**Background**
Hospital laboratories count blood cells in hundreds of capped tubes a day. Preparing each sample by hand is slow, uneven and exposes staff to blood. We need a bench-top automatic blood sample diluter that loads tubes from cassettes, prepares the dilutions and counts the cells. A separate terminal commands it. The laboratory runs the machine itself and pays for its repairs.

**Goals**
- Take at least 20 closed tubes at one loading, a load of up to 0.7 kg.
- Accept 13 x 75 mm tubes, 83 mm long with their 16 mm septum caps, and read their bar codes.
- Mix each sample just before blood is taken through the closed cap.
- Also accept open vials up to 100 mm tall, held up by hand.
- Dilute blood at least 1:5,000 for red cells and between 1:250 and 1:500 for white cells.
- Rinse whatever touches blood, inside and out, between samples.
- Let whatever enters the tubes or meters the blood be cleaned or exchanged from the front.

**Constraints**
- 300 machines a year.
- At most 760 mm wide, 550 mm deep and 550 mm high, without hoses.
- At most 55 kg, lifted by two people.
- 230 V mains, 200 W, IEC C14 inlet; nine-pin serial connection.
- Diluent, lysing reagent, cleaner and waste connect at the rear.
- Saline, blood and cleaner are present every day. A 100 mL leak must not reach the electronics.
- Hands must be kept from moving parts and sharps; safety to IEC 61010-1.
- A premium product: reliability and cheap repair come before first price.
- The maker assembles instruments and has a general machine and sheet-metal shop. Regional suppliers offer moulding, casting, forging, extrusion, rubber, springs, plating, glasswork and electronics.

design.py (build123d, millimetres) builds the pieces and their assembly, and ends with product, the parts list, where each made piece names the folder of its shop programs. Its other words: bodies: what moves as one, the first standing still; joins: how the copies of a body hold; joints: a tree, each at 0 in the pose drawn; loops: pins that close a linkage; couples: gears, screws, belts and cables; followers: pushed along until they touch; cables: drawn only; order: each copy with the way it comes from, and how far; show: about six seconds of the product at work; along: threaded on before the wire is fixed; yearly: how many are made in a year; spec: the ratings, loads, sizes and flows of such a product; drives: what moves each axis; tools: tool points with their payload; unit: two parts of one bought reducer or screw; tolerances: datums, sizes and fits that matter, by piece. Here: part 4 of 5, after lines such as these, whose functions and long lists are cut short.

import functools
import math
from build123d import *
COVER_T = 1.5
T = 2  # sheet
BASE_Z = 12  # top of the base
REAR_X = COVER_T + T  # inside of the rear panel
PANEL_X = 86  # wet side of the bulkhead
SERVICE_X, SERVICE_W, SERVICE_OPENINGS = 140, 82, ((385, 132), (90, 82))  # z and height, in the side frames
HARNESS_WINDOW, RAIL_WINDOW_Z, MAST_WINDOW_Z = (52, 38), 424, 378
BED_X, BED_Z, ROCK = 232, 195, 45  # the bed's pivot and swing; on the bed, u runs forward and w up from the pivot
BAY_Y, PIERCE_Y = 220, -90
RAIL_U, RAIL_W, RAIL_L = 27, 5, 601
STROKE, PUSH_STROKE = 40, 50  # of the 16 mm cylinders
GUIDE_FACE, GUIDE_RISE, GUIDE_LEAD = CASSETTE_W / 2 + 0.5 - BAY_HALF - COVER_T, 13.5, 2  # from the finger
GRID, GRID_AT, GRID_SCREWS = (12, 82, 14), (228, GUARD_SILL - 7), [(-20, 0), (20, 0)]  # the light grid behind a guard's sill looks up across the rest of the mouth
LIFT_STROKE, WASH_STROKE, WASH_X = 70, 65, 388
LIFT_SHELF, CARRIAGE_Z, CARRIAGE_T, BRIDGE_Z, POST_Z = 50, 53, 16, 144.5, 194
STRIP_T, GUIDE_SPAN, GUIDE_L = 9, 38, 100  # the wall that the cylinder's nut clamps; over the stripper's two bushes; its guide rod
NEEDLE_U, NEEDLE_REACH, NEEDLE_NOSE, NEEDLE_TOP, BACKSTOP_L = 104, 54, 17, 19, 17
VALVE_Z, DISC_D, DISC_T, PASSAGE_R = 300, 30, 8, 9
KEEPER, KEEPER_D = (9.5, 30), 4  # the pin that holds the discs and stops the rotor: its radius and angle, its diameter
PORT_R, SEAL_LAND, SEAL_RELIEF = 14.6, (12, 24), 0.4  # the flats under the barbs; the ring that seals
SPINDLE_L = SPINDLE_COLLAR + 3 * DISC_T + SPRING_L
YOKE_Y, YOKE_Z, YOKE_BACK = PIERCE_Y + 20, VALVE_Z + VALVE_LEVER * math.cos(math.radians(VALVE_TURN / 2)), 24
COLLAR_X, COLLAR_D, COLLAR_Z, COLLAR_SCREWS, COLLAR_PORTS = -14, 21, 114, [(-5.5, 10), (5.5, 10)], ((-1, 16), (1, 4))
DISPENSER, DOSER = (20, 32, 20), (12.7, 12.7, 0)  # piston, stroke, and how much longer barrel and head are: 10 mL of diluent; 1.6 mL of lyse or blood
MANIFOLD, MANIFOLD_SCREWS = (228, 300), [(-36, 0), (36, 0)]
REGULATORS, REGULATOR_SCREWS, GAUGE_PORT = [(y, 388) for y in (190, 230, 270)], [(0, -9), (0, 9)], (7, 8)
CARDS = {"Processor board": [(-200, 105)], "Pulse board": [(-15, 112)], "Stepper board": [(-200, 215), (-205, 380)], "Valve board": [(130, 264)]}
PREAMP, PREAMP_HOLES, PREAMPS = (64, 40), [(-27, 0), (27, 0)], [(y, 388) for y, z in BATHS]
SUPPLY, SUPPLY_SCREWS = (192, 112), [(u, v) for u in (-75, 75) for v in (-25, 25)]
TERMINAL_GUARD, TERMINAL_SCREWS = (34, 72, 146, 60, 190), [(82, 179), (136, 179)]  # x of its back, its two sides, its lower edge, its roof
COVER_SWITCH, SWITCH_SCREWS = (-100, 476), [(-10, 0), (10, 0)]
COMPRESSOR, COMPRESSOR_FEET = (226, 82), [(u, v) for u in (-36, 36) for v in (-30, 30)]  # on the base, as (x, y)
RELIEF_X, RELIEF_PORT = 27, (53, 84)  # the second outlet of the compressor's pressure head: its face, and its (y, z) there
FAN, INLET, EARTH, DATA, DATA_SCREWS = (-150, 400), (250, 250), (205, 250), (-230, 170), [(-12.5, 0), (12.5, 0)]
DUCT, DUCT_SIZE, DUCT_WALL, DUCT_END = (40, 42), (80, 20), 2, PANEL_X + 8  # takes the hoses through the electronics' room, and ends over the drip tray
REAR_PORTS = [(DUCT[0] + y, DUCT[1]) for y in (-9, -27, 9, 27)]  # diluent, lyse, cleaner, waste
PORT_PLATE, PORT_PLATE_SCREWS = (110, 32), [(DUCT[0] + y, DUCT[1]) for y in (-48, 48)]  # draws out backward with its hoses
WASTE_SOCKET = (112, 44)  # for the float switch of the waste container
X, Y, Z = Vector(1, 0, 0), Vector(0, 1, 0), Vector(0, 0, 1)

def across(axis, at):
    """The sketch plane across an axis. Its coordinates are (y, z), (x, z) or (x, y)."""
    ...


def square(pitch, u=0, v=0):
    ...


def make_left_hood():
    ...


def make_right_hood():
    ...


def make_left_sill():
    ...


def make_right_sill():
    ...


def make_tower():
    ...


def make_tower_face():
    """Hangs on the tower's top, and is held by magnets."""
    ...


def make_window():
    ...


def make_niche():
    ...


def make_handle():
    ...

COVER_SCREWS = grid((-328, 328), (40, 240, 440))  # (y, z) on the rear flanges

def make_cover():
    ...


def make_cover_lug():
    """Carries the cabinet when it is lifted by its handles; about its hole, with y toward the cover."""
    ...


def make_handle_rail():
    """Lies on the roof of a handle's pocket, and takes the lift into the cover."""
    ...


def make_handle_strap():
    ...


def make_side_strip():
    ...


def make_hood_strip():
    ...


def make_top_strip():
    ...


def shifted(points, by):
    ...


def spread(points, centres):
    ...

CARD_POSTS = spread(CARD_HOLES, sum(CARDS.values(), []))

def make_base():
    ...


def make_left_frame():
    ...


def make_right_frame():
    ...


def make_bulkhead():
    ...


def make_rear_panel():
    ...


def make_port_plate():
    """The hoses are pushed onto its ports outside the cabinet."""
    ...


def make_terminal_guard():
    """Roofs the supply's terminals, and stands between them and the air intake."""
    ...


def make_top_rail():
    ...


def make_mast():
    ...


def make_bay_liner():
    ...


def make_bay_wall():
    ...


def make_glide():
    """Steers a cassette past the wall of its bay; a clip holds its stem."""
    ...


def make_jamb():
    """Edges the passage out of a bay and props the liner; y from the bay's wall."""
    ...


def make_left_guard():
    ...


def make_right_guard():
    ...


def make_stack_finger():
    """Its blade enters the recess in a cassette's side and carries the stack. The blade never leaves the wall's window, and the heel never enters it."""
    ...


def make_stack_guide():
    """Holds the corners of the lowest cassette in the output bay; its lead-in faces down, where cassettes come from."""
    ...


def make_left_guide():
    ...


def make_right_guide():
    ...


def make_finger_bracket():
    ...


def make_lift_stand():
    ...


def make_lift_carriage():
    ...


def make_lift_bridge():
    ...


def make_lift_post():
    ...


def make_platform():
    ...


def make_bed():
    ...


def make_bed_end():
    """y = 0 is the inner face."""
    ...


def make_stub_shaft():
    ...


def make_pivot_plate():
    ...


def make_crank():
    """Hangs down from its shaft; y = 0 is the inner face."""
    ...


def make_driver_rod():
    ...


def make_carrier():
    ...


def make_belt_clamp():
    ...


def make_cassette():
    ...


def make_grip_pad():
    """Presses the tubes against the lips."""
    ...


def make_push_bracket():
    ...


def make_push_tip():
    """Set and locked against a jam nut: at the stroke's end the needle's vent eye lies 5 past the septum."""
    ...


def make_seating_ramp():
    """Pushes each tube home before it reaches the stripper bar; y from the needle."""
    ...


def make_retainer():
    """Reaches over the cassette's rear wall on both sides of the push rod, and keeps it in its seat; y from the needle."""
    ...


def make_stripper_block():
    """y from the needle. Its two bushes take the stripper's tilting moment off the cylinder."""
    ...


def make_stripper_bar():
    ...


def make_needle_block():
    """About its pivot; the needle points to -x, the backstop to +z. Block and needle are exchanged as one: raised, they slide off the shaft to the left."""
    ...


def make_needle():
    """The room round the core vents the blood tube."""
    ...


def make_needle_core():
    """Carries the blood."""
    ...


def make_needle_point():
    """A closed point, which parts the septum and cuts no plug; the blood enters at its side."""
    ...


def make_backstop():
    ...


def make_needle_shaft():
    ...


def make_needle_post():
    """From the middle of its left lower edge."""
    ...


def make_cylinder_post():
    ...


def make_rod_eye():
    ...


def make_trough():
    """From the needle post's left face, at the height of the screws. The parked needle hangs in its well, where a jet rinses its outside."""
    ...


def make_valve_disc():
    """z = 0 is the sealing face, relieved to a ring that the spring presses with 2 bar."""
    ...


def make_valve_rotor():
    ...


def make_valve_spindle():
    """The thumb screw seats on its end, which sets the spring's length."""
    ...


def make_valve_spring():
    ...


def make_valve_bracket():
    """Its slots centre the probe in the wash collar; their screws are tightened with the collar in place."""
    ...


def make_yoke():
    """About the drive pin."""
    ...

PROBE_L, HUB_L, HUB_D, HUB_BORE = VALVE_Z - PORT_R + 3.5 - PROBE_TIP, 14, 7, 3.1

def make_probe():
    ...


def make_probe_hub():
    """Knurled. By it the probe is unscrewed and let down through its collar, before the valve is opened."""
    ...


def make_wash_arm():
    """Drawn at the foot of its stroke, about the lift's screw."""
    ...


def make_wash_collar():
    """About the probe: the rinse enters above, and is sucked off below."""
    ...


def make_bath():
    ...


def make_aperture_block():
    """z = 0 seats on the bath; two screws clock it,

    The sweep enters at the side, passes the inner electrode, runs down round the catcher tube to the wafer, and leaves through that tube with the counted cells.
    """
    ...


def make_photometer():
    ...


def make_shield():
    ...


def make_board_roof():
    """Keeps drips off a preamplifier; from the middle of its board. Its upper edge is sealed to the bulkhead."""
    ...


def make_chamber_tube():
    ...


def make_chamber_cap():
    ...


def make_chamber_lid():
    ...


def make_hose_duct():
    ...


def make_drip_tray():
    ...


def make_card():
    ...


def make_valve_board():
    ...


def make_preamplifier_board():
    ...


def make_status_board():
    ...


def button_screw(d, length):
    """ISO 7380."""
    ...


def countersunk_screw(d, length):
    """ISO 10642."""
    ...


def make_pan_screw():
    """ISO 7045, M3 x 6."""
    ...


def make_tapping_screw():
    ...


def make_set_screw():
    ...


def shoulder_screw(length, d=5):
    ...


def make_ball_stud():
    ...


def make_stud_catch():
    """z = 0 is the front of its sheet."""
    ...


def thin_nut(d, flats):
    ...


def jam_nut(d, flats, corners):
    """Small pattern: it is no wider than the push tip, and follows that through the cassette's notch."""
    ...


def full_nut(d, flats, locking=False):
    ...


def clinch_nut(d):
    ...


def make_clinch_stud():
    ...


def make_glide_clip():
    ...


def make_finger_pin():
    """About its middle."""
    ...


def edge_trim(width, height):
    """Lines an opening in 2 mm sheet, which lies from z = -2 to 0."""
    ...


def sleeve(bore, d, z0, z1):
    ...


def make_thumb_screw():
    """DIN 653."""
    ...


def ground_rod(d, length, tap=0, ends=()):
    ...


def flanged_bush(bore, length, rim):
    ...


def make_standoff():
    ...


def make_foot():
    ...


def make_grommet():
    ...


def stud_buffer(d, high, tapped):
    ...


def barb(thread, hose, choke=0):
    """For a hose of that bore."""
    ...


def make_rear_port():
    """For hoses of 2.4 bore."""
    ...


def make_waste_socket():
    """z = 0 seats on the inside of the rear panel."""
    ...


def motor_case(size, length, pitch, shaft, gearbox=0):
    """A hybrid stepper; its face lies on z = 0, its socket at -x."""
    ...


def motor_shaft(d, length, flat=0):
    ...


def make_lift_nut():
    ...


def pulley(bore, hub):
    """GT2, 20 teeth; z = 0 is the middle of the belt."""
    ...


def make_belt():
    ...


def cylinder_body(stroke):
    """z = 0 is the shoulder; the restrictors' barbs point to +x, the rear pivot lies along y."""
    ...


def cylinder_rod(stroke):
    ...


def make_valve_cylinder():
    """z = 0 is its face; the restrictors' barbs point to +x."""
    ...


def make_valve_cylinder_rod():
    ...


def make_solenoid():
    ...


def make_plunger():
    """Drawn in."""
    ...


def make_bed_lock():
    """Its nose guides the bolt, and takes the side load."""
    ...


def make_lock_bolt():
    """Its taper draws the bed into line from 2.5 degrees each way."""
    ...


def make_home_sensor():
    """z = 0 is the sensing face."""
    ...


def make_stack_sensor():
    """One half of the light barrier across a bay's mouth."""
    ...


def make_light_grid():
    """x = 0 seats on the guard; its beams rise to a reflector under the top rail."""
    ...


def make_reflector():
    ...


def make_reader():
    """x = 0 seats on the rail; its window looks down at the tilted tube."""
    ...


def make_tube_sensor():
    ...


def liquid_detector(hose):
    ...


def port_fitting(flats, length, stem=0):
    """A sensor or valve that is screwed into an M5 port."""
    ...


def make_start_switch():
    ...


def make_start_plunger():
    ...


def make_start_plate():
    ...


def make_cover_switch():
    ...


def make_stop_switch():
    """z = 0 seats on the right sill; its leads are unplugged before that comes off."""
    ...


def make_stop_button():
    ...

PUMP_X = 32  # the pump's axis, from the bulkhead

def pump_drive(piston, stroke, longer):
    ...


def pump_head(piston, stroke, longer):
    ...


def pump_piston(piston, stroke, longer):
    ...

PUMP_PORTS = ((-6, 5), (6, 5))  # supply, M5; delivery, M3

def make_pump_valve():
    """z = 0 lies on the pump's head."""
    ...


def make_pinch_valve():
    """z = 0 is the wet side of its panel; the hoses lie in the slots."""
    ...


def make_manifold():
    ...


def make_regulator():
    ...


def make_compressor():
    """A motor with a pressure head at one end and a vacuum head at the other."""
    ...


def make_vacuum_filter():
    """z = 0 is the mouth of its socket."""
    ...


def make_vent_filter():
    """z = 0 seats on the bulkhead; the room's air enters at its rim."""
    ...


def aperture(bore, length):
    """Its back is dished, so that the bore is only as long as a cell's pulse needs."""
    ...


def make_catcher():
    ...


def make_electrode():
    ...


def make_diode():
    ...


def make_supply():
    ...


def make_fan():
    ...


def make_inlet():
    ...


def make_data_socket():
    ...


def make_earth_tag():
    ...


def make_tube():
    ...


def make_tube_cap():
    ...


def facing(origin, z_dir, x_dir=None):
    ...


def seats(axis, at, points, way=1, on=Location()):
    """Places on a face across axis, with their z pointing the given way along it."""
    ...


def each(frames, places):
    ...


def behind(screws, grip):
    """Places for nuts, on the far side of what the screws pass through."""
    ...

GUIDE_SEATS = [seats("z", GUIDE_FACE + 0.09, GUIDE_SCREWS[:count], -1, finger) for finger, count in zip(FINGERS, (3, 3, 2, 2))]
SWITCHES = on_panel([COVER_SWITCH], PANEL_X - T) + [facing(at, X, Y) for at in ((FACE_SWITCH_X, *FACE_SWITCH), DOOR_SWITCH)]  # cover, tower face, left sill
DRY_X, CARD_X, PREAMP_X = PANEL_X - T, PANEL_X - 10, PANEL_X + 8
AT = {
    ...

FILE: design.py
    "Compressor relief valve": seats("x", RELIEF_X, [RELIEF_PORT], 1, Pos(*COMPRESSOR, BASE_Z + 15)),  # blows off the spare air while the motor runs for vacuum
    "Vacuum filter": [Pos(*COMPRESSOR, BASE_Z + 15) * facing((-29, -61, 84), -X)],
    "Compressor mount": seats("z", BASE_Z, shifted(COMPRESSOR_FEET, COMPRESSOR)),
    "Compressor screw": seats("z", BASE_Z + 17, shifted(COMPRESSOR_FEET, COMPRESSOR)),
    # electronics
    **{name: [facing((CARD_X, y, z), -X, -Y) for y, z in centres] for name, centres in CARDS.items()},
    "Preamplifier board": [facing((PREAMP_X, y, z), X, Y) for y, z in PREAMPS],
    "Board standoff": seats("x", PANEL_X, CARD_POSTS, -1) + seats("x", DRY_X, spread(PREAMP_HOLES, PREAMPS)),
    "Board screw": seats("x", CARD_X - 1.6, CARD_POSTS, -1) + seats("x", PREAMP_X + 1.6, spread(PREAMP_HOLES, PREAMPS)),
    "Power supply": [facing((DRY_X, *SUPPLY), -X, Y)],
    "Supply screw": seats("x", PANEL_X, shifted(SUPPLY_SCREWS, SUPPLY)),
    "Terminal guard screw": seats("x", PANEL_X, TERMINAL_SCREWS),
    "Cover switch": SWITCHES,
    "Switch screw": each(SWITCHES[:2], seats("x", -4, SWITCH_SCREWS, -1)),
    "Door switch screw": seats("x", -4, SWITCH_SCREWS, -1, SWITCHES[2]),
    "Fan": [facing((REAR_X, *FAN), X, Y)],
    "Fan screw": seats("x", COVER_T, square(105, *FAN), -1),
    "Fan nut": seats("x", REAR_X + 25, square(105, *FAN)),
    "Mains inlet": [facing((COVER_T, *INLET), -X, -Y)],
    "Earth tag": [facing((REAR_X, *EARTH), X, -Z)],
    "Earth washer": seats("x", REAR_X + 0.8, [EARTH]) + seats("x", 0, COVER_SCREWS, -1),
    "Earth nut": seats("x", REAR_X + 1.3, [EARTH]),
    "Data socket": [facing((REAR_X, *DATA), X, Y)],
    "Socket screw": seats("x", COVER_T, shifted(DATA_SCREWS, DATA), -1),
    "Rear port": seats("x", COVER_T - T, REAR_PORTS, -1),
    "Port plate screw": seats("x", COVER_T - T, PORT_PLATE_SCREWS, -1),
    "Port nut": seats("x", COVER_T, REAR_PORTS) + seats("x", COVER_T, [WASTE_SOCKET], -1),
    "Waste socket": seats("x", REAR_X, [WASTE_SOCKET], -1),
    "Hose duct": [facing((COVER_T, *DUCT), X, Y)],
}


def places_of(name, k, shares):
    """The places of the k-th of so many equal shares of a piece's copies."""
    count = len(AT[name]) // shares
    return AT[name][k * count:(k + 1) * count]


BAY_SIDES = ("Bay liner-1", "Bay wall-1", "Bay liner-2", "Bay wall-2")
CLINCHED = {  # the self-clinching nuts of each sheet
    "Clinch nut": {
        "Base-1": behind(AT["Foot screw"], 5 + T) + behind(AT["Frame screw"] + AT["Stand screw"] + AT["Rear screw"][6:], 2 * T) + behind(AT["Compressor mount"], T),
        **{name: behind(places_of("Rail screw", k, 2) + AT["Rear screw"][3 * k:3 * k + 3], 2 * T) + behind(places_of("Bed buffer", k, 2), T) for k, name in enumerate(("Left frame-1", "Right frame-1"))},
        "Bulkhead-1": behind(AT["Bulkhead screw"] + AT["Push bracket screw"], 2 * T) + behind(AT["Pump screw"] + AT["Shield screw"], COVER_T + T),
        "Rear panel-1": behind(AT["Cover screw"], 0.5 + COVER_T + T) + behind(AT["Port plate screw"], 2 * T),
        **{name: behind(places_of("Guard screw", k, 2), 2 * T) for k, name in enumerate(("Left guard-1", "Right guard-1"))},
        "Terminal guard-1": behind(AT["Terminal guard screw"], T + COVER_T),
        "Top rail-1": behind(AT["Mast screw"][2:], 2 * T),
        "Mast-1": behind(AT["Mast screw"][:2] + AT["Valve bracket screw"], 2 * T) + behind(AT["Standoff"], T),
    },
    "Small clinch nut": {
        **{name: behind(GUIDE_SEATS[k], -GUIDE_FACE - 0.09) + behind(places_of("Liner screw", k // 2, 2)[k % 2::2], T + COVER_T)
           + (behind(places_of("Lap screw", k // 2, 2), 2 * COVER_T) if "liner" in name else []) for k, name in enumerate(BAY_SIDES)},
        **{f"Finger bracket-{k + 1}": behind(places_of("Finger screw", k, 4), COVER_T + T) for k in range(4)},
        "Bulkhead-1": behind(AT["Switch screw"][:2], 4 + T),
        "Valve bracket-1": behind(AT["Switch screw"][2:], 4 + T),
        "Bed-1": behind(AT["Ramp screw"], 16 + T) + behind(AT["Retainer screw"], 2 * T),
        "Belt clamp-1": behind(AT["Clamp screw"], 6 + T),
        "Wash arm-1": behind(AT["Collar screw"], COLLAR_D + T),
    },
}
AT.update({name: sum(sheets.values(), []) for name, sheets in CLINCHED.items()})


def placed(name, piece):
    return [place * piece for place in AT[name]]


if __name__ == "__main__":
    m3x5, m3x6, m3x8, m4x6, m4x10 = (button_screw(d, length) for d, length in ((3, 5), (3, 6), (3, 8), (4, 6), (4, 10)))
    tapping_screw, bush, diode, card = make_tapping_screw(), flanged_bush(8, 7.5, 15), make_diode(), make_card()
    assembly = Compound(children=[
        *placed("Cover", make_cover()),  # Cover
        *placed("Left hood", make_left_hood()),  # Left hood
        *placed("Right hood", make_right_hood()),  # Right hood
        *placed("Left sill", make_left_sill()),  # Left sill
        *placed("Right sill", make_right_sill()),  # Right sill
        *placed("Tower", make_tower()),  # Tower
        *placed("Tower face", make_tower_face()),  # Tower face
        *placed("Base", make_base()),  # Base
        *placed("Left frame", make_left_frame()),  # Left frame
        *placed("Right frame", make_right_frame()),  # Right frame
        *placed("Bulkhead", make_bulkhead()),  # Bulkhead
        *placed("Rear panel", make_rear_panel()),  # Rear panel
        *placed("Top rail", make_top_rail()),  # Top rail
        *placed("Mast", make_mast()),  # Mast
        *placed("Push bracket", make_push_bracket()),  # Push bracket
        *placed("Valve bracket", make_valve_bracket()),  # Valve bracket
        *placed("Left guard", make_left_guard()),  # Left guard
        *placed("Right guard", make_right_guard()),  # Right guard
        *placed("Port plate", make_port_plate()),  # Port plate
        *placed("Terminal guard", make_terminal_guard()),  # Terminal guard
        *placed("Window", make_window()),  # Window
        *placed("Niche", make_niche()),  # Niche
        *placed("Niche screw", tapping_screw),  # Niche screw
        *placed("Handle", make_handle()),  # Handle
        *placed("Handle strap", make_handle_strap()),  # Handle strap
        *placed("Handle rail", make_handle_rail()),  # Handle rail
        *placed("Handle screw", tapping_screw),  # Handle screw
        *placed("Side strip", make_side_strip()),  # Side strip
        *placed("Hood strip", make_hood_strip()),  # Hood strip
        *placed("Top strip", make_top_strip()),  # Top strip
        *placed("Cover lug", make_cover_lug()),  # Cover lug
        *placed("Cover screw", m4x6),  # Cover screw
        *placed("Magnet", ground_rod(6, 1.5)),  # Magnet
        *placed("Insert", sleeve(4, 5, -8, 0)),  # Insert
        *placed("Fascia screw", m4x10),  # Fascia screw
        *placed("Hanger stud", shoulder_screw(2, 4)),  # Hanger stud
        *placed("Ball stud", make_ball_stud()),  # Ball stud
        *placed("Stud catch", make_stud_catch()),  # Stud catch
        *placed("Tower screw", m4x10),  # Tower screw
        *placed("Stop switch", make_stop_switch()),  # Stop switch
        *placed("Stop button", make_stop_button()),  # Stop button
        *placed("Stop nut", sleeve(22, 28, 0, 4)),  # Stop nut
        *placed("Standoff", make_standoff()),  # Standoff
        *placed("Foot", make_foot()),  # Foot
        *placed("Foot screw", m4x10),  # Foot screw
        *placed("Frame screw", m4x6),  # Frame screw
        *placed("Bulkhead screw", m4x6),  # Bulkhead screw
        *placed("Rear screw", m4x6),  # Rear screw
        *placed("Rail screw", m4x6),  # Rail screw
        *placed("Liner screw", m3x5),  # Liner screw
        *placed("Mast screw", m4x6),  # Mast screw
        *placed("Clinch stud", make_clinch_stud()),  # Clinch stud
        *placed("Window trim", edge_trim(*HARNESS_WINDOW)),  # Window trim
        *placed("Upper trim", edge_trim(SERVICE_W, SERVICE_OPENINGS[0][1])),  # Upper trim
        *placed("Lower trim", edge_trim(SERVICE_W, SERVICE_OPENINGS[1][1])),  # Lower trim
        *placed("Bay liner", make_bay_liner()),  # Bay liner
        *placed("Bay wall", make_bay_wall()),  # Bay wall
        *placed("Lap screw", m3x5),  # Lap screw
        *placed("Jamb", make_jamb()),  # Jamb
        *placed("Post screw", m4x10),  # Post screw
        *placed("Guard screw", m4x6),  # Guard screw
        *placed("Light grid", make_light_grid()),  # Light grid
        *placed("Grid screw", m3x6),  # Grid screw
        *placed("Reflector", make_reflector()),  # Reflector
        *placed("Stack finger", make_stack_finger()),  # Stack finger
        *placed("Finger pin", make_finger_pin()),  # Finger pin
        *placed("Stack guide", make_stack_guide()),  # Stack guide
        *placed("Left guide", make_left_guide()),  # Left guide
        *placed("Right guide", make_right_guide()),  # Right guide
        *placed("Stack guide screw", countersunk_screw(3, 8)),  # Stack guide screw
        *placed("Finger bracket", make_finger_bracket()),  # Finger bracket
        *placed("Finger screw", m3x5),  # Finger screw
        *placed("Solenoid", make_solenoid()),  # Solenoid
        *placed("Plunger", make_plunger()),  # Plunger

        *placed("Glide", make_glide()),  # Glide
        *placed("Glide clip", make_glide_clip()),  # Glide clip
        *placed("Stack sensor", make_stack_sensor()),  # Stack sensor
        *placed("Stack sensor screw", button_screw(3, 4)),  # Stack sensor screw
        *placed("Cassette sensor", make_home_sensor()),  # Cassette sensor
        *placed("Cassette sensor nut", thin_nut(5, 8)),  # Cassette sensor nut
        *placed("Cassette", make_cassette()),  # Cassette
        *placed("Grip pad", make_grip_pad()),  # Grip pad
        *placed("Blood tube", make_tube()),  # Blood tube
        *placed("Tube cap", make_tube_cap()),  # Tube cap
        *placed("Lift stand", make_lift_stand()),  # Lift stand
        *placed("Stand screw", m4x6),  # Stand screw
        *placed("Lift motor", motor_case(42.3, 34, 31, 8)),  # Lift motor
        *placed("Lead screw", motor_shaft(8, 100)),  # Lead screw
        *placed("Lift motor screw", make_pan_screw()),  # Lift motor screw
        *placed("Lift rod", ground_rod(8, BRIDGE_Z - LIFT_SHELF, 4, [(0, 10), (BRIDGE_Z - LIFT_SHELF - 10, BRIDGE_Z)])),  # Lift rod
        *placed("Lift rod screw", m4x10),  # Lift rod screw
        *placed("Lift bridge", make_lift_bridge()),  # Lift bridge
        *placed("Lift carriage", make_lift_carriage()),  # Lift carriage
        *placed("Lift bush", bush),  # Lift bush
        *placed("Lead screw nut", make_lift_nut()),  # Lead screw nut
        *placed("Nut screw", m3x8),  # Nut screw
        *placed("Lift post", make_lift_post()),  # Lift post
        *placed("Platform", make_platform()),  # Platform
        *placed("Platform screw", countersunk_screw(4, 10)),  # Platform screw
        *placed("Home sensor", make_home_sensor()),  # Home sensor
        *placed("Sensor nut", thin_nut(5, 8)),  # Sensor nut
        *placed("Bed", make_bed()),  # Bed
        *placed("Bed end", make_bed_end()),  # Bed end
        *placed("Bed end screw", m4x10),  # Bed end screw
        *placed("Carrier rod", ground_rod(8, RAIL_L)),  # Carrier rod
        *placed("Carrier buffer", sleeve(7.9, 12, 0, 18.5)),  # Carrier buffer
        *placed("Stub shaft", make_stub_shaft()),  # Stub shaft
        *placed("Set screw", make_set_screw()),  # Set screw
        *placed("Pivot plate", make_pivot_plate()),  # Pivot plate
        *placed("Pivot screw", countersunk_screw(3, 8)),  # Pivot screw
        *placed("Pivot bush", bush),  # Pivot bush
        *placed("Bed buffer", stud_buffer(10, 8, False)),  # Bed buffer
        *placed("Bed lock", make_bed_lock()),  # Bed lock
        *placed("Lock bolt", make_lock_bolt()),  # Lock bolt
        *placed("Crank", make_crank()),  # Crank
        *placed("Driver rod", make_driver_rod()),  # Driver rod
        *placed("Small bush", flanged_bush(6, 6, 12)),  # Small bush
        *placed("Crank pin", shoulder_screw(6)),  # Crank pin
        *placed("Rock motor", motor_case(42.3, 40, 31, 8, 28)),  # Rock motor
        *placed("Rock motor shaft", motor_shaft(8, 20, 12)),  # Rock motor shaft
        *placed("Rock motor screw", m3x6),  # Rock motor screw
        *placed("Belt motor", motor_case(35, 28, 26, 5)),  # Belt motor
        *placed("Belt motor shaft", motor_shaft(5, 20, 15)),  # Belt motor shaft
        *placed("Belt motor screw", m3x6),  # Belt motor screw
        *placed("Belt pulley", pulley(5, 7)),  # Belt pulley
        *placed("Idler", pulley(6.02, 0)),  # Idler
        *placed("Idler shim", sleeve(5, 10, 0, 0.5)),  # Idler shim
        *placed("Pivot pin", shoulder_screw(12)),  # Pivot pin
        *placed("Idler nut", thin_nut(5, 8)),  # Idler nut
        *placed("Belt", make_belt()),  # Belt
        *placed("Carrier", make_carrier()),  # Carrier
        *placed("Belt clamp", make_belt_clamp()),  # Belt clamp
        *placed("Clamp screw", button_screw(3, 10)),  # Clamp screw
        *placed("Seating ramp", make_seating_ramp()),  # Seating ramp
        *placed("Ramp screw", button_screw(3, 20)),  # Ramp screw
        *placed("Retainer", make_retainer()),  # Retainer
        *placed("Retainer screw", m3x6),  # Retainer screw
        *placed("Push bracket screw", m4x6),  # Push bracket screw
        *placed("Push cylinder", cylinder_body(PUSH_STROKE)),  # Push cylinder
        *placed("Push cylinder rod", cylinder_rod(PUSH_STROKE)),  # Push cylinder rod
        *placed("Cylinder", cylinder_body(STROKE)),  # Cylinder
        *placed("Swing cylinder", cylinder_body(STROKE)),  # Swing cylinder
        *placed("Cylinder rod", cylinder_rod(STROKE)),  # Cylinder rod
        *placed("Cylinder nut", thin_nut(16, 24)),  # Cylinder nut
        *placed("Push tip", make_push_tip()),  # Push tip
        *placed("Tip nut", jam_nut(6, 8, 9)),  # Tip nut
        *placed("Stripper block", make_stripper_block()),  # Stripper block
        *placed("Stripper block screw", m4x10),  # Stripper block screw
        *placed("Stripper bar", make_stripper_bar()),  # Stripper bar
        *placed("Stripper nut", thin_nut(6, 10)),  # Stripper nut
        *placed("Stripper guide", ground_rod(10, GUIDE_L, 4, [(0, 10)])),  # Stripper guide
        *placed("Guide bush", flanged_bush(10, 10, 18)),  # Guide bush
        *placed("Guide screw", m4x10),  # Guide screw
        *placed("Needle block", make_needle_block()),  # Needle block
        *placed("Needle", make_needle()),  # Needle
        *placed("Needle core", make_needle_core()),  # Needle core
        *placed("Needle point", make_needle_point()),  # Needle point
        *placed("Backstop", make_backstop()),  # Backstop
        *placed("Needle shaft", make_needle_shaft()),  # Needle shaft
        *placed("Needle post", make_needle_post()),  # Needle post
        *placed("Needle post screw", m4x10),  # Needle post screw
        *placed("Needle post pin", ground_rod(3, 12)),  # Needle post pin
        *placed("Cylinder post", make_cylinder_post()),  # Cylinder post
        *placed("Rod eye", make_rod_eye()),  # Rod eye
        *placed("Eye nut", thin_nut(6, 10)),  # Eye nut
        *placed("Trough", make_trough()),  # Trough
        *placed("Trough screw", m4x10),  # Trough screw
        *placed("Label reader", make_reader()),  # Label reader
        *placed("Tube sensor", make_tube_sensor()),  # Tube sensor
        *placed("Reader screw", m3x6),  # Reader screw
        *placed("Valve disc", make_valve_disc()),  # Valve disc
        *placed("Valve rotor", make_valve_rotor()),  # Valve rotor
        *placed("Valve spindle", make_valve_spindle()),  # Valve spindle
        *placed("Spindle screw", m4x10),  # Spindle screw
        *placed("Valve spring", make_valve_spring()),  # Valve spring
        *placed("Thumb screw", make_thumb_screw()),  # Thumb screw
        *placed("Keeper pin", ground_rod(KEEPER_D, 40)),  # Keeper pin
        *placed("Drive pin", ground_rod(4, 18)),  # Drive pin
        *placed("Yoke", make_yoke()),  # Yoke
        *placed("Yoke nut", thin_nut(8, 13)),  # Yoke nut
        *placed("Valve cylinder", make_valve_cylinder()),  # Valve cylinder
        *placed("Valve cylinder rod", make_valve_cylinder_rod()),  # Valve cylinder rod
        *placed("Valve cylinder screw", button_screw(5, 10)),  # Valve cylinder screw
        *placed("Valve bracket screw", m4x6),  # Valve bracket screw
        *placed("Probe", make_probe()),  # Probe
        *placed("Probe hub", make_probe_hub()),  # Probe hub
        *placed("Probe seal", sleeve(3, 6, -0.05, 0.55)),  # Probe seal
        *placed("Wash arm", make_wash_arm()),  # Wash arm
        *placed("Wash arm screw", m4x10),  # Wash arm screw
        *placed("Wash collar", make_wash_collar()),  # Wash collar
        *placed("Collar screw", button_screw(3, 25)),  # Collar screw
        *placed("Sample barb", barb(3, 0.8)),  # Sample barb
        *placed("Small barb", barb(3, 1.6)),  # Small barb
        *placed("Blood detector", liquid_detector(2.4)),  # Blood detector
        *placed("Detector screw", m3x6),  # Detector screw
        *placed("Start switch", make_start_switch()),  # Start switch
        *placed("Start plunger", make_start_plunger()),  # Start plunger
        *placed("Start plate", make_start_plate()),  # Start plate
        *placed("Panel nut", thin_nut(12, 18)),  # Panel nut
        *placed("Valve seal", sleeve(12, 18, -0.1, 1.1)),  # Valve seal
        *placed("Status board", make_status_board()),  # Status board
        *placed("Status screw", m4x6),  # Status screw
        *placed("Dispenser drive", pump_drive(*DISPENSER)),  # Dispenser drive
        *placed("Dispenser head", pump_head(*DISPENSER)),  # Dispenser head
        *placed("Dispenser piston", pump_piston(*DISPENSER)),  # Dispenser piston
        *placed("Dispenser valve", make_pump_valve()),  # Dispenser valve
        *placed("Pump drive", pump_drive(*DOSER)),  # Pump drive
        *placed("Pump head", pump_head(*DOSER)),  # Pump head
        *placed("Pump piston", pump_piston(*DOSER)),  # Pump piston
        *placed("Pump valve", make_pump_valve()),  # Pump valve
        *placed("Pump screw", m4x6),  # Pump screw
        *placed("Bath", make_bath()),  # Bath
        *placed("Aperture block", make_aperture_block()),  # Aperture block
        *placed("Aperture", aperture(0.1, 0.075)),  # Aperture
        *placed("Fine aperture", aperture(0.05, 0.06)),  # Fine aperture
        *placed("Aperture seal", sleeve(10, 14, -0.1, 1.1)),  # Aperture seal
        *placed("Catcher tube", make_catcher()),  # Catcher tube
        *placed("Aperture screw", button_screw(3, 25)),  # Aperture screw
        *placed("Electrode", make_electrode()),  # Electrode
        *placed("Photometer", make_photometer()),  # Photometer
        *placed("Photometer lamp", diode),  # Photometer lamp
        *placed("Photodiode", diode),  # Photodiode
        *placed("Shield", make_shield()),  # Shield
        *placed("Shield screw", m4x6),  # Shield screw
        *placed("Board roof", make_board_roof()),  # Board roof
        *placed("Chamber tube", make_chamber_tube()),  # Chamber tube
        *placed("Chamber cap", make_chamber_cap()),  # Chamber cap
        *placed("Chamber lid", make_chamber_lid()),  # Chamber lid
        *placed("Vacuum sensor", port_fitting(10, 24)),  # Vacuum sensor
        *placed("Level switch", port_fitting(10, 24, 24)),  # Level switch
        *placed("Reagent detector", liquid_detector(4)),  # Reagent detector
        *placed("Reagent detector screw", m3x6),  # Reagent detector screw
        *placed("Vent filter", make_vent_filter()),  # Vent filter
        *placed("Filter screw", m3x6),  # Filter screw
        *placed("Barb", barb(5, 2.4)),  # Barb
        *placed("Choke barb", barb(3, 0.8, 0.1)),  # Choke barb
        *placed("Pinch valve", make_pinch_valve()),  # Pinch valve
        *placed("Air manifold", make_manifold()),  # Air manifold
        *placed("Regulator", make_regulator()),  # Regulator
        *placed("Relief valve", port_fitting(8, 18)),  # Relief valve
        *placed("Panel screw", m4x10),  # Panel screw
        *placed("Grommet", make_grommet()),  # Grommet
        *placed("Drip tray", make_drip_tray()),  # Drip tray
        *placed("Compressor", make_compressor()),  # Compressor
        *placed("Compressor relief valve", port_fitting(8, 18)),  # Compressor relief valve
        *placed("Vacuum filter", make_vacuum_filter()),  # Vacuum filter
        *placed("Compressor mount", stud_buffer(15, 15, True)),  # Compressor mount
        *placed("Compressor screw", m4x6),  # Compressor screw
        *placed("Processor board", card),  # Processor board
        *placed("Pulse board", card),  # Pulse board
        *placed("Stepper board", card),  # Stepper board
        *placed("Valve board", make_valve_board()),  # Valve board
        *placed("Preamplifier board", make_preamplifier_board()),  # Preamplifier board
        *placed("Board standoff", sleeve(3, 4.2, 0, 10)),  # Board standoff
        *placed("Board screw", m3x6),  # Board screw
        *placed("Power supply", make_supply()),  # Power supply
        *placed("Supply screw", m4x6),  # Supply screw
        *placed("Terminal guard screw", m4x6),  # Terminal guard screw
        *placed("Cover switch", make_cover_switch()),  # Cover switch
        *placed("Switch screw", m3x8),  # Switch screw
        *placed("Door switch screw", button_screw(3, 10)),  # Door switch screw
        *placed("Fan", make_fan()),  # Fan
        *placed("Fan screw", button_screw(4, 35)),  # Fan screw
        *placed("Fan nut", full_nut(4, 7, True)),  # Fan nut
        *placed("Mains inlet", make_inlet()),  # Mains inlet
        *placed("Earth tag", make_earth_tag()),  # Earth tag
        *placed("Earth washer", sleeve(4.3, 8, 0, 0.5)),  # Earth washer
        *placed("Earth nut", full_nut(4, 7)),  # Earth nut
        *placed("Data socket", make_data_socket()),  # Data socket
        *placed("Socket screw", m3x6),  # Socket screw
        *placed("Rear port", make_rear_port()),  # Rear port
        *placed("Port plate screw", m4x6),  # Port plate screw
        *placed("Port nut", thin_nut(6, 10)),  # Port nut
        *placed("Waste socket", make_waste_socket()),  # Waste socket
        *placed("Hose duct", make_hose_duct()),  # Hose duct
        *placed("Clinch nut", clinch_nut(4)),  # Clinch nut
        *placed("Small clinch nut", clinch_nut(3)),  # Small clinch nut
    ])


# ================================================================ The product
def every(name, *numbers):
    """The copies of a piece: all of them, or those numbered."""
    return [f"{name}-{k}" for k in numbers or range(1, len(AT[name]) + 1)]


def share(name, k, of):
    """The k-th of so many equal shares of a piece's copies."""
    count = len(AT[name]) // of
    return every(name)[k * count:(k + 1) * count]


def all_of(*names):
    return [copy for name in names for copy in every(name)]


def xyz(v):
    return [round(c, 4) for c in v]


def axis_of(copy):
    name, _, number = copy.rpartition("-")
    return Plane(AT[name][int(number) - 1]).z_dir


def thread(d, pitch, start, end, male=True):
    return {"male": male, "d": d, "pitch": pitch, "from": list(start), "to": list(end)}


def stud(d, pitch, z0, z1):
    return [thread(d, pitch, (0, 0, z0), (0, 0, z1))]


def tapped(d, axis, start, end, centres=((0, 0),)):
    pitch = {3: 0.5, 4: 0.7, 5: 0.8, 6: 1, 8: 1.25}[d]
    return [thread(d, pitch, *(xyz(across(axis, at).from_local_coords(c)) for at in (start, end)), False) for c in centres]


def made(names, material, finish, **more):
    return {name: {"folder": name.lower().replace(" ", "_"), "material": material, "finish": finish, **more} for name in names.split(", ")}


def standard(names, size, **more):
    return {name: {"bought": size, **more} for name in names.split(", ")}


def bought(names, what, material, finish, grams, threads=None):
    return standard(names, what, material=material, finish=finish, grams=grams, **({"threads": threads} if threads else {}))


GREY, BLACK, ZINC, STEEL = "#5b6b70 paint", "#1d2021 plastic", "zinc steel", "stainless steel"
LOCKED = " with thread lock"
LIFT_UNIT = "lead screw stepper motor 17 x 34, Tr8 x 2, 100 long, 24 V 1.3 A, 0.26 N m"
ROCK_UNIT = "NEMA 17 stepper motor with 5:1 planetary gearbox, 24 V 1.3 A, 1.8 N m at the output"
BELT_UNIT = "NEMA stepper motor 14, 35 x 28, D shaft 5, 24 V 0.8 A, 0.12 N m"
CYLINDER_UNIT = "round air cylinder 16 x 40, ISO 6432, with flow restrictors and reed switches"
PUSHER_UNIT = "round air cylinder 16 x 50, ISO 6432, with flow restrictors and reed switches"
SHIFTER_UNIT = "compact air cylinder 20 x 15, ISO 21287, with flow restrictors and reed switches"
SOLENOID_UNIT = "tubular pull-and-hold solenoid 24 V, 12 W for 0.05 s and then 1 W, conical pole, 6 mm stroke, with return spring"
LOCK_UNIT = "pull-and-hold locking solenoid 24 V, 36 W for 0.05 s and then 2 W, conical pole, 6 N, with a guided taper bolt 6 for 300 N across, 6 mm stroke, locked by its spring and drawn in by its coil, with position switch"
PUMP_UNIT = "piston dosing pump 1.6 mL with NEMA 17 stepper motor 24 V 0.8 A, lead screw, home sensor and three-way valve"
DISPENSER_UNIT = "piston dosing pump 10 mL with NEMA 17 stepper motor 24 V 0.8 A, lead screw, home sensor and three-way valve"
START_UNIT = "panel push switch M12, 24 V 0.1 A, spring return"
STOP_UNIT = "latching emergency stop button 40, M22 x 1.5, turned to release, with a forced-opening contact 24 V 10 A"
TUBE_UNIT = "blood collection tube 13 x 75 with septum cap"
PUMP_THREADS = [t for d, port in zip((5, 3), PUMP_PORTS) for t in tapped(d, "x", PUMP_X + 12, PUMP_X + 6, [port])]

PIECES = {
    **made("Cover, Cover lug, Handle rail", "steel DC01", GREY),
    **made("Bay liner, Bay wall", "steel DC01", "#46545a paint"),
    **made("Left guard, Right guard", "steel DC01", "#1d2021 paint"),
    **made("Left hood, Right hood, Left sill, Right sill, Tower", "ABS", GREY),
    **made("Tower face", "ABS", "#2b3133 plastic"),
    **made("Niche", "ABS", BLACK),
    **made("Handle", "ABS", "#48555b plastic"),
    **made("Window", "acrylic", "#b4bcbc plastic"),
    **made("Side strip, Hood strip", "foam", "#66582f plastic"),
    **made("Top strip, Grip pad", "foam", "#566062 plastic"),
    **made("Base, Left frame, Right frame, Bulkhead, Rear panel, Top rail, Mast, Handle strap, Finger bracket, Lift stand, Belt clamp, Push bracket, Shield, Board roof, Terminal guard", "galvanised steel DX51D", ZINC),
    **made("Stripper bar, Retainer, Valve bracket, Wash arm, Port plate", "stainless steel 304", STEEL),
    **made("Photometer", "aluminium 6061-T6", "black anodised aluminium"),
    **made("Bed", "aluminium 5052-H32", "black anodised aluminium"),
    **made("Lift carriage, Lift bridge, Platform, Bed end, Pivot plate, Crank, Driver rod, Stripper block, Needle post, Cylinder post", "aluminium 6061-T6", "aluminium"),
    **made("Lift post, Stub shaft, Needle shaft", "stainless steel 303", STEEL),
    **made("Push tip", "stainless steel 303", STEEL, threads=tapped(6, "z", 0, 13.4)),
    **made("Valve spindle", "stainless steel 303", STEEL, threads=tapped(4, "z", SPINDLE_L, SPINDLE_L - 11.8) + tapped(4, "z", 0, 9.8)),
    **made("Backstop", "stainless steel 303", STEEL, threads=stud(4, 0.7, -1.6, -10)),
    **made("Needle, Needle core, Needle point, Probe hub", "stainless steel 316", STEEL),
    **made("Probe", "stainless steel 316", STEEL, threads=stud(3, 0.5, PROBE_L, PROBE_L - 5)),
    **made("Valve disc", "stainless steel 316", STEEL, threads=tapped(3, "y", -PORT_R, 3.8 - PORT_R, [(0, DISC_T / 2)])),
    **made("Valve rotor", "stainless steel 316", "chrome"),
    **made("Valve spring", "stainless steel 304", STEEL),
    **made("Rod eye", "brass C360", "brass"),
    **made("Yoke", "brass C360", "brass", threads=tapped(8, "x", -YOKE_BACK, -9)),
    **made("Jamb, Carrier, Stack finger, Stack guide, Left guide, Right guide, Glide, Seating ramp", "acetal (POM)", BLACK),
    **made("Needle block", "stainless steel 316", STEEL, threads=tapped(4, "z", NEEDLE_TOP, 7.8)),
    **made("Cassette", "PC", "#c9cdd0 plastic"),
    **made("Drip tray", "PP", "white plastic"),
    **made("Hose duct", "PVC", "grey plastic"),
    **made("Trough, Wash collar, Bath, Aperture block, Chamber tube, Chamber cap, Chamber lid", "acrylic", "clear"),
    **made("Processor board, Pulse board, Stepper board, Valve board, Preamplifier board, Status board", "FR4", "#1f6b3a plastic"),
    **standard("Cover screw, Rear screw, Status screw, Shield screw, Supply screw, Terminal guard screw, Port plate screw", "ISO7380 M4x6"),
    **standard("Frame screw, Bulkhead screw, Rail screw, Mast screw, Stand screw, Push bracket screw, Valve bracket screw, Pump screw, Compressor screw, Guard screw", "ISO7380 M4x6" + LOCKED),
    **standard("Fascia screw, Tower screw, Foot screw, Trough screw, Panel screw, Needle post screw", "ISO7380 M4x10"),
    **standard("Valve cylinder screw", "ISO7380 M5x10" + LOCKED),
    **standard("Post screw, Lift rod screw, Bed end screw, Stripper block screw, Guide screw, Spindle screw, Wash arm screw", "ISO7380 M4x10" + LOCKED),
    **standard("Stack sensor screw", "ISO7380 M3x4"),
    **standard("Liner screw, Lap screw, Finger screw", "ISO7380 M3x5" + LOCKED),
    **standard("Reader screw, Detector screw, Reagent detector screw, Board screw, Socket screw, Grid screw, Filter screw", "ISO7380 M3x6"),
    **standard("Lift motor screw", "ISO7045 M3x6" + LOCKED),
    **standard("Rock motor screw, Belt motor screw, Retainer screw", "ISO7380 M3x6" + LOCKED),
    **standard("Switch screw", "ISO7380 M3x8"),
    **standard("Nut screw", "ISO7380 M3x8" + LOCKED),
    **standard("Clamp screw", "ISO7380 M3x10" + LOCKED),
    **standard("Ramp screw", "ISO7380 M3x20" + LOCKED),
    **standard("Door switch screw", "ISO7380 M3x10"),
    **standard("Collar screw, Aperture screw", "ISO7380 M3x25"),
    **standard("Fan screw", "ISO7380 M4x35"),
    **standard("Stack guide screw", "ISO10642 M3x8"),
    **standard("Pivot screw", "ISO10642 M3x8" + LOCKED),
    **standard("Platform screw", "ISO10642 M4x10" + LOCKED),
    **standard("Clinch nut", "CLINCH M4"),
    **standard("Small clinch nut", "CLINCH M3"),
    **standard("Clinch stud", "STUD M4x10"),
    **standard("Earth nut", "ISO4032 M4"),
    **standard("Fan nut", "ISO10511 M4"),
    **standard("Port nut", "ISO4035 M6x0.75"),
    **standard("Glide clip", "DIN6799 3.2"),
    **standard("Magnet", "MAGNET 6x1.5"),
    **standard("Niche screw, Handle screw", "TAPPING 2.9x9.5"),
    **standard("Set screw", "ISO4026 M4x6" + LOCKED),
    **standard("Yoke nut", "ISO4035 M8"),
    **standard("Idler nut", "ISO4035 M5"),
    **standard("Sensor nut, Cassette sensor nut", "ISO4035 M5x0.5"),
    **standard("Stripper nut, Eye nut", "ISO4035 M6"),
    **bought("Tip nut", "small-pattern jam nut M6, 8 across flats, 3 thick", "stainless steel", STEEL, 0.7, tapped(6, "z", 0, 3)),
    **standard("Panel nut", "ISO4035 M12x1.25"),
    **standard("Cylinder nut", "ISO4035 M16x1.5"),
    **standard("Insert", "INSERT M4x8"),
    **standard("Board standoff", "STANDOFF M3x10"),
    **bought("Keeper pin", "hardened dowel pin ISO 8734 4 x 40, stainless C1", "hardened stainless steel", STEEL, 3.9),
    **standard("Needle post pin", "ISO2338 3x12"),
    **bought("Drive pin", "grooved pin ISO 8745 4 x 18, grooved over half its length", "stainless steel", STEEL, 1.8),
    **standard("Finger pin", "slotted spring pin ISO 8752 1.5 x 8, heavy duty, 1.58 kN", material="spring steel", finish="oiled spring steel", grams=0.07, flexible=True),
    **bought("Idler shim", "shim ring 5 x 10 x 0.5, steel, DIN 988", "steel", "steel", 0.23),
    **bought("Window trim", "grommet edging for 2 mm sheet, cut to 165", "rubber", "black rubber", 2),
    **bought("Upper trim", "grommet edging for 2 mm sheet, cut to 413", "rubber", "black rubber", 4),
    **bought("Lower trim", "grommet edging for 2 mm sheet, cut to 313", "rubber", "black rubber", 3),
    **standard("Photometer lamp", "LED 5", finish="green plastic"),
    **bought("Photodiode", "photodiode, 5 mm case", "epoxy", "clear", 0.3),
    **bought("Standoff", "hexagon standoff M4 x 45, male-female", "steel", ZINC, 14, stud(4, 0.7, 0, -6) + tapped(4, "z", 45, 35)),
    **bought("Crank pin", "precision shoulder screw 6 x 6, M5, with locking patch", "stainless steel", STEEL, 4, stud(5, 0.8, 0, -6)),
    **bought("Pivot pin", "precision shoulder screw 6 x 12, M5, with locking patch", "stainless steel", STEEL, 5, stud(5, 0.8, 0, -6)),
    **bought("Hanger stud", "shoulder screw 6 x 2, M4, with locking patch", "stainless steel", STEEL, 3, stud(4, 0.7, 0, -6)),
    **bought("Ball stud", "ball stud 5, M4, with locking patch", "stainless steel", STEEL, 2, stud(4, 0.7, 0, -6)),
    **bought("Stud catch", "rubber socket grommet for a 5 mm ball stud, hole 8, for 2 mm sheet", "rubber", "black rubber", 0.4),
    **bought("Thumb screw", "flat knurled thumb screw DIN 653 M4 x 10", "stainless steel", STEEL, 6, stud(4, 0.7, 0, -10)),
    **bought("Foot", "rubber foot 25 x 10 with steel washer", "rubber", "black rubber", 6),
    **bought("Grommet", "quick-fit open grommet, hole 25, bore 19, for 2 mm sheet", "rubber", "black rubber", 2.5),
    **bought("Bed buffer", "rubber buffer 10 x 8, M4 stud", "rubber", "black rubber", 2, stud(4, 0.7, 0, -6)),
    **bought("Carrier buffer", "polyurethane buffer sleeve 8 x 12 x 18.5", "rubber", "black rubber", 1.4),
    **bought("Compressor mount", "rubber mount 15 x 15, M4 male-female", "rubber", "black rubber", 7, stud(4, 0.7, 0, -6) + tapped(4, "z", 15, 9)),
    **bought("Lift bush, Pivot bush", "flanged plain bush 8 x 10 x 7.5, flange 15, plastic", "plastic", "dark grey plastic", 0.5),
    **bought("Small bush", "flanged plain bush 6 x 8 x 6, flange 12, plastic", "plastic", "dark grey plastic", 0.3),
    **bought("Guide bush", "flanged plain bush 10 x 12 x 10, flange 18, plastic", "plastic", "dark grey plastic", 0.7),
    **bought("Lift rod", "ground stainless shaft 8 h6 x 94.5, ends tapped M4", "stainless steel", "chrome", 35, tapped(4, "z", 0, 10) + tapped(4, "z", 94.5, 84.5)),
    **bought("Carrier rod", "ground stainless shaft 8 h6 x 601", "stainless steel", "chrome", 237),
    **bought("Stripper guide", "ground stainless shaft 10 h6 x 100, one end tapped M4", "stainless steel", "chrome", 61, tapped(4, "z", 0, 10)),
    **bought("Lift motor", LIFT_UNIT, "steel and aluminium", "black paint", 214, tapped(3, "z", 0, -4.5, square(31))),
    **bought("Lead screw", LIFT_UNIT, "stainless steel 304", STEEL, 35),
    **bought("Lead screw nut", LIFT_UNIT, "brass", "brass", 14),
    **bought("Rock motor", ROCK_UNIT, "steel and aluminium", "black paint", 528, tapped(3, "z", 0, -4.5, square(31))),
    **bought("Rock motor shaft", ROCK_UNIT, "steel", "steel", 12),
    **bought("Belt motor", BELT_UNIT, "steel and aluminium", "black paint", 140, tapped(3, "z", 0, -4.5, square(26))),
    **bought("Belt motor shaft", BELT_UNIT, "steel", "steel", 5),
    **bought("Belt pulley", "GT2 drive pulley with 20 teeth and one set screw, for a 5 mm D shaft", "aluminium 6061", "aluminium", 6, tapped(4, "x", 8, 2.5, [(0, 8)])),
    **bought("Idler", "idler pulley GT2, 20 teeth, with bearing, bore 6", "aluminium 6061", "aluminium", 5),
    **standard("Belt", "timing belt GT2, 6 wide, 1100 long", material="rubber", finish="black rubber", grams=8, flexible=True),
    **bought("Push cylinder", PUSHER_UNIT, "stainless steel 304 and aluminium", "aluminium", 88, stud(16, 1.5, 0, 17)),
    **bought("Push cylinder rod", PUSHER_UNIT, "stainless steel", "chrome", 32, stud(6, 1, 22, 38)),
    **bought("Cylinder", CYLINDER_UNIT, "stainless steel 304 and aluminium", "aluminium", 85, stud(16, 1.5, 0, 17)),
    **bought("Swing cylinder", CYLINDER_UNIT, "stainless steel 304 and aluminium", "aluminium", 85),
    **bought("Cylinder rod", CYLINDER_UNIT, "stainless steel", "chrome", 30, stud(6, 1, 22, 38)),
    **bought("Valve cylinder", SHIFTER_UNIT, "aluminium", "aluminium", 135, tapped(5, "z", 0, -12, square(22))),
    **bought("Valve cylinder rod", SHIFTER_UNIT, "stainless steel", "chrome", 40, stud(8, 1.25, 6, 22)),
    **bought("Solenoid", SOLENOID_UNIT, "steel and copper", ZINC, 22, stud(10, 0.75, 0, 4)),
    **bought("Plunger", SOLENOID_UNIT, "steel", "steel", 6),
    **bought("Bed lock", LOCK_UNIT, "steel and copper", ZINC, 65, stud(12, 1, 0, 7)),
    **bought("Lock bolt", LOCK_UNIT, "steel", "steel", 13),
    **bought("Home sensor", "inductive home switch M5, 24 V, 1.5 mm range on all metals", "stainless steel", STEEL, 3, stud(5, 0.5, 0, 18)),
    **bought("Stack sensor", "flat through-beam photo sensor, 24 V", "PBT", BLACK, 4, tapped(3, "z", 0, 3, [(-6, 0), (6, 0)])),
    **bought("Light grid", "retro-reflective light grid, 80 wide, 24 V", "aluminium and acrylic", BLACK, 25, tapped(3, "x", 0, -6, GRID_SCREWS)),
    **bought("Reflector", "self-adhesive reflective tape, 25 wide, cut to 82", "acrylic", "white plastic", 1),
    **bought("Cassette sensor", "diffuse photo sensor M5, 24 V, 20 mm range", "stainless steel", STEEL, 3, stud(5, 0.5, 0, 18)),
    **bought("Label reader", "fixed bar code reader, 5 V 1 W", "zinc and plastic", BLACK, 60, tapped(3, "x", 0, -6, [(-12, 0), (12, 0)])),
    **bought("Tube sensor", "reflective photo sensor, 24 V", "PBT", BLACK, 10, tapped(3, "x", 0, -6, [(0, -6), (0, 6)])),
    **bought("Blood detector", "optical liquid sensor for 2.4 mm hose, 5 V", "PC", BLACK, 5, tapped(3, "x", 0, 6)),
    **bought("Reagent detector", "optical liquid sensor for 4 mm hose, 24 V", "PC", BLACK, 5, tapped(3, "x", 0, 6)),
    **bought("Vacuum sensor", "pressure transducer M5, 0 to -1 bar, 5 V, with seal", "stainless steel 316", STEEL, 12, stud(5, 0.8, 0, -5)),
    **bought("Level switch", "optical level switch M5, 24 V, with seal", "PPSU", BLACK, 4, stud(5, 0.8, 0, -5)),
    **bought("Start switch", START_UNIT, "plastic and brass", BLACK, 8, stud(12, 1.25, 0, 11)),
    **bought("Start plunger", START_UNIT, "brass", BLACK, 5, stud(6, 1, 20, 14)),
    **bought("Start plate", "mushroom cap 40 for a push switch, with M6 insert", "acetal and brass", BLACK, 10, [thread(6, 1, (0, 0, 0), (0, 0, 5.5), False)]),
    **bought("Cover switch", "plunger interlock switch 24 V 10 A, with a pull-out position for service", "PBT", BLACK, 12),
    **bought("Stop switch", STOP_UNIT, "PA66", "yellow plastic", 30, stud(22, 1.5, 0, -14)),
    **bought("Stop button", STOP_UNIT, "PA66", "red plastic", 15),
    **bought("Stop nut", "ring nut M22 x 1.5, 28 across, 4 thick", "steel", ZINC, 7, [thread(22, 1.5, (0, 0, 0), (0, 0, 4), False)]),
    **bought("Dispenser drive", DISPENSER_UNIT, "steel and aluminium", "dark grey paint", 380),
    **bought("Dispenser head", DISPENSER_UNIT, "acrylic", "clear", 75),
    **bought("Dispenser piston", DISPENSER_UNIT, "zirconia", "white plastic", 140),
    **bought("Dispenser valve", DISPENSER_UNIT, "PEEK and steel", BLACK, 60, PUMP_THREADS),
    **bought("Pump drive", PUMP_UNIT, "steel and aluminium", "dark grey paint", 330),
    **bought("Pump head", PUMP_UNIT, "acrylic", "clear", 60),
    **bought("Pump piston", PUMP_UNIT, "zirconia", "white plastic", 45),
    **bought("Pump valve", PUMP_UNIT, "PEEK and steel", BLACK, 60, PUMP_THREADS),
    **bought("Pinch valve", "three-way solenoid pinch valve 24 V 2.5 W", "steel and copper", "dark grey paint", 105, stud(12, 1.25, -T, 8)),
    **bought("Air manifold", "manifold of four 5/2 solenoid valves and a 3/2 dump valve, 24 V 1 W each", "aluminium", "aluminium", 490, tapped(4, "x", 0, 10, MANIFOLD_SCREWS)),
    **bought("Regulator", "miniature pressure or vacuum regulator, its M5 gauge port plugged", "aluminium", "dark grey paint", 110, tapped(4, "x", 0, 10, REGULATOR_SCREWS) + tapped(5, "z", 15, 9, [GAUGE_PORT])),
    **bought("Relief valve", "relief valve M5, opens at 0.5 bar", "brass", "brass", 7, stud(5, 0.8, 0, -5)),
    **bought("Compressor", "twin-head diaphragm compressor and vacuum pump, 24 V 45 W, with a second outlet M5", "aluminium and steel", "grey paint", 2100, tapped(5, "x", RELIEF_X, RELIEF_X - 6, [RELIEF_PORT])),
    **bought("Compressor relief valve", "relief valve M5, opens at 2.5 bar", "brass", "brass", 7, stud(5, 0.8, 0, -5)),
    **bought("Vacuum filter", "in-line hydrophobic membrane filter 18 mm, a trap for spray", "PP and PTFE", "white plastic", 2),
    **bought("Vent filter", "hydrophobic breather filter 16 mm, with a barb for 0.8 mm bore and an M3 foot", "PP and PTFE", "white plastic", 1.2, tapped(3, "z", 0, 5.5)),
    **bought("Catcher tube", "PEEK capillary 2 x 1.2, cut to 17", "PEEK", "#c8b48c plastic", 0.05),
    **bought("Barb", "hose barb M5 for 2.4 mm bore, with seal", "PVDF", "white plastic", 0.5, stud(5, 0.8, 0, -5)),
    **bought("Small barb", "hose barb M3 for 1.6 mm bore, with seal", "stainless steel 316", STEEL, 0.6, stud(3, 0.5, 0, -3.5)),
    **bought("Sample barb", "hose barb M3 for 0.8 mm bore, with seal", "stainless steel 316", STEEL, 0.5, stud(3, 0.5, 0, -3.5)),
    **bought("Choke barb", "hose barb M3 for 0.8 mm bore, with seal and a 0.1 mm orifice", "stainless steel 316", STEEL, 0.5, stud(3, 0.5, 0, -3.5)),
    **bought("Rear port", "bulkhead hose barb M6 x 0.75 for 2.4 mm bore", "stainless steel 316", STEEL, 3, stud(6, 0.75, 0, -6.5)),
    **bought("Aperture", "sapphire aperture wafer 7 x 0.5, dished, bore 0.1 x 0.075 long", "sapphire", "clear", 0.1),
    **bought("Fine aperture", "sapphire aperture wafer 7 x 0.5, dished, bore 0.05 x 0.06 long", "sapphire", "clear", 0.1),
    **bought("Aperture seal", "flat sealing ring 10 x 14 x 1.2", "rubber EPDM", "black rubber", 0.1),
    **bought("Valve seal", "flat sealing ring 12 x 18 x 1.2", "rubber EPDM", "black rubber", 0.2),
    **bought("Probe seal", "flat sealing ring 3 x 6 x 0.6", "rubber EPDM", "black rubber", 0.02),
    **bought("Electrode", "platinum wire electrode in a sealed M5 holder", "PEEK and platinum", "white plastic", 1, stud(5, 0.8, 0, -5)),
    **bought("Power supply", "enclosed power supply 24 V 200 W, 8.8 A, 215 x 115 x 30", "aluminium", "aluminium", 660, tapped(4, "z", 0, 5, SUPPLY_SCREWS)),
    **bought("Fan", "axial fan 120 x 120 x 25, 24 V 3 W", "PBT", BLACK, 150),
    **bought("Mains inlet", "IEC appliance inlet with switch and fuse, C14, 10 A, snap-in, 2 mm", "PA66", BLACK, 25),
    **bought("Earth tag", "ring terminal M4", "tinned copper", "yellow plastic", 1),
    **bought("Earth washer", "toothed lock washer DIN 6798 A, M4", "spring steel", ZINC, 0.1),
    **bought("Data socket", "D-subminiature socket, 9 pins, with M3 bushes", "steel and PBT", ZINC, 7, tapped(3, "z", 0, 4, DATA_SCREWS)),
    **bought("Waste socket", "panel jack socket 3.5 mm, bush M6 x 0.75", "brass and PBT", ZINC, 3, stud(6, 0.75, 0, 6)),
    **standard("Blood tube", TUBE_UNIT, material="PET", finish="#6e1018 plastic", grams=9, prop=True),
    **standard("Tube cap", TUBE_UNIT, material="polyethylene and butyl", finish="#a98bd0 plastic", grams=2, prop=True),
}

LIFT_NAMES = ("input lift", "output lift", "probe wash")
FINGER_NAMES = ("input inner finger", "input outer finger", "output outer finger", "output inner finger")
PUMP_NAMES = ("diluent pump", "lyse pump", "aspiration pump")
PUMP_PARTS = {part: all_of(f"Dispenser {part}", f"Pump {part}") for part in ("drive", "head", "piston", "valve")}
PUMP_STROKES = dict(zip(PUMP_NAMES, (DISPENSER[1], DOSER[1], DOSER[1])))


def clinch_nuts(sheet):
    return [f"{name}-{k}" for name, sheets in CLINCHED.items() for k, host in enumerate((host for host, places in sheets.items() for _ in places), 1) if host == sheet]


def lift_body(k):
    tops = share("Platform", k, 2) + share("Platform screw", k, 2) if k < 2 else all_of("Wash arm", "Wash arm screw", "Wash collar", "Collar screw") + every("Small barb", 1, 2) + clinch_nuts("Wash arm-1")
    return tops + [c for name in ("Lift carriage", "Lift bush", "Lead screw nut", "Nut screw", "Lift post") for c in share(name, k, 3)]

BODIES = {
    "frame": ["Base-1"],
    **{name: lift_body(k) for k, name in enumerate(LIFT_NAMES)},
    **{name + " screw": every("Lead screw", k + 1) for k, name in enumerate(LIFT_NAMES)},
    **{name: every("Stack finger", k + 1) + every("Finger pin", k + 1) + every("Plunger", k + 1) for k, name in enumerate(FINGER_NAMES)},
    **{name: [piston] for name, piston in zip(PUMP_NAMES, PUMP_PARTS["piston"])},
    "bed": all_of("Bed", "Bed end", "Bed end screw", "Carrier rod", "Carrier buffer", "Stub shaft", "Belt motor", "Belt motor screw", "Belt", "Stripper block", "Stripper block screw")
    + all_of("Guide bush", "Seating ramp", "Ramp screw", "Retainer", "Retainer screw") + clinch_nuts("Bed-1")
    + every("Set screw", 1, 2, 3) + ["Crank-1", "Crank pin-2", "Pivot pin-1", "Idler shim-1", "Idler nut-1", "Home sensor-4", "Sensor nut-4", "Cylinder-1", "Cylinder nut-2"],
    "rock crank": ["Crank-2", "Rock motor shaft-1", "Set screw-4", "Crank pin-1"],
    "driver rod": ["Driver rod-1", "Small bush-1", "Small bush-2"],
    "lock pin": ["Lock bolt-1"],
    "belt pulley": ["Belt pulley-1", "Belt motor shaft-1", "Set screw-7"],
    "idler": ["Idler-1"],
    "carrier": all_of("Carrier", "Belt clamp", "Clamp screw") + clinch_nuts("Belt clamp-1"),
    "cassette": ["Cassette-1", "Grip pad-1"] + every("Blood tube", 1, 2, 4, 5) + every("Tube cap", 1, 2, 4, 5),
    "tube": ["Blood tube-3", "Tube cap-3"],
    "stack": every("Cassette")[1:] + every("Grip pad")[1:] + every("Blood tube")[5:] + every("Tube cap")[5:],
    "push rod": all_of("Push cylinder rod", "Push tip", "Tip nut"),
    "stripper": all_of("Stripper bar", "Stripper nut", "Stripper guide", "Guide screw") + ["Cylinder rod-1"],
    "needle block": all_of("Needle block", "Needle", "Needle core", "Needle point", "Backstop", "Needle shaft") + every("Sample barb", 6, 7) + ["Crank-3", "Set screw-5", "Set screw-6", "Pivot pin-3"],
    "needle cylinder": ["Swing cylinder-1"],
    "needle rod": ["Cylinder rod-2", "Rod eye-1", "Eye nut-1"],
    "valve rotor": ["Valve rotor-1", "Drive pin-1"],
    "valve rod": ["Valve cylinder rod-1", "Yoke-1", "Yoke nut-1"],
    "start plate": ["Start plate-1", "Start plunger-1"],
}


def joined(how, copies, holders):
    """Joins equal shares of the copies to each holder in turn."""
    return [[copy, holders[k * len(holders) // len(copies)], how] for k, copy in enumerate(copies)]


JOINS = [
    *joined("press", every("Insert"), all_of("Left hood", "Right hood", "Right sill", "Left sill")),  # melted in with a hot tip
    *[[nut, sheet, "press"] for sheet in {**CLINCHED["Clinch nut"], **CLINCHED["Small clinch nut"]} for nut in clinch_nuts(sheet)],
    *joined("press", every("Clinch stud"), 2 * ["Base-1"] + ["Rear panel-1"]),  # their ribbed heads sink flush into the sheet
    *joined("weld", every("Cover lug"), ["Cover-1"]),  # two spots each
    *joined("weld", every("Handle rail"), ["Cover-1"]),  # six spots each
    *joined("glue", all_of("Window", "Top strip"), ["Tower-1"]),
    *joined("glue", every("Magnet"), ["Tower-1", "Tower face-1"]),
    *joined("magnet", share("Magnet", 1, 2), share("Magnet", 0, 2)),
    *joined("glue", every("Grip pad"), every("Cassette")),
    *joined("snap", all_of("Window trim", "Upper trim", "Lower trim"), ["Top rail-1", "Mast-1"] + 2 * ["Left frame-1", "Right frame-1"]),
    *joined("glue", every("Side strip"), all_of("Left sill", "Right sill")),
    *joined("glue", every("Hood strip"), all_of("Left hood", "Right hood")),
    *joined("glue", every("Reflector"), ["Top rail-1"]),
    *joined("snap", every("Stud catch"), ["Base-1"]),
    *joined("snap", every("Ball stud"), every("Stud catch")),
    *joined("press", every("Needle post pin"), ["Needle post-1"]),
    *joined("press", every("Needle post pin"), ["Base-1"]),
    *joined("snap", every("Glide clip"), every("Glide")),
    *joined("press", every("Finger pin"), every("Plunger")),
    *joined("press", every("Finger pin"), every("Stack finger")),
    *joined("press", every("Lift bush"), every("Lift carriage")),
    *joined("press", every("Lift post"), every("Lift carriage")),
    *joined("press", every("Pivot bush"), every("Pivot plate") + 2 * ["Needle post-1"]),
    *joined("press", every("Small bush"), ["Driver rod-1"]),
    *joined("press", every("Guide bush"), ["Stripper block-1"]),
    *joined("press", every("Board standoff"), ["Bulkhead-1"]),
    *joined("glue", all_of("Photometer lamp", "Photodiode"), ["Photometer-1"]),
    *joined("snap", every("Grommet"), ["Bulkhead-1"]),
    *joined("glue", all_of("Aperture", "Fine aperture"), every("Aperture block")),
    *joined("glue", every("Catcher tube"), every("Aperture block")),
    *joined("glue", every("Chamber cap"), every("Chamber tube")),
    *joined("glue", every("Chamber lid"), every("Chamber tube")),
    *joined("rests", every("Cassette", 3, 4, 5), every("Cassette", 2, 3, 4)),
    *[join for join in joined("rests", every("Blood tube"), every("Cassette")) if join[0] != "Blood tube-3"],  # each is held by its grip pad, and can slide as the third does
    *joined("press", every("Carrier buffer"), ["Carrier rod-2"]),
    *joined("braze", all_of("Needle", "Needle core"), ["Needle point-1"]),
    *joined("glue", all_of("Needle", "Needle core"), ["Needle block-1"]),
    ["Probe hub-1", "Probe-1", "glue"],
    ["Hose duct-1", "Rear panel-1", "glue"],
    ["Keeper pin-1", "Valve spindle-1", "press"],
    ["Drive pin-1", "Valve rotor-1", "press"],
    ["Vacuum filter-1", "Compressor-1", "press"],
    ["Mains inlet-1", "Rear panel-1", "snap"],
    ["Drip tray-1", "Base-1", "rests"],
]


def joint(name, kind, on, at, axis, travel=None, moves=None, **more):
    return {"name": name, "type": kind, "on": on, "moves": moves or name, "at": xyz(at), "axis": xyz(axis), **({"range": list(travel)} if travel else {}), **more}


LIFT_RANGES = ((0, LIFT_STROKE), (0, LIFT_STROKE), (-WASH_STROKE, 0))
OUTPUT_BAY, INPUT_BAY = -BAY_Y - PIERCE_Y, BAY_Y - PIERCE_Y
PIERCING = {"bed rock": ROCK, "needle block": 90}
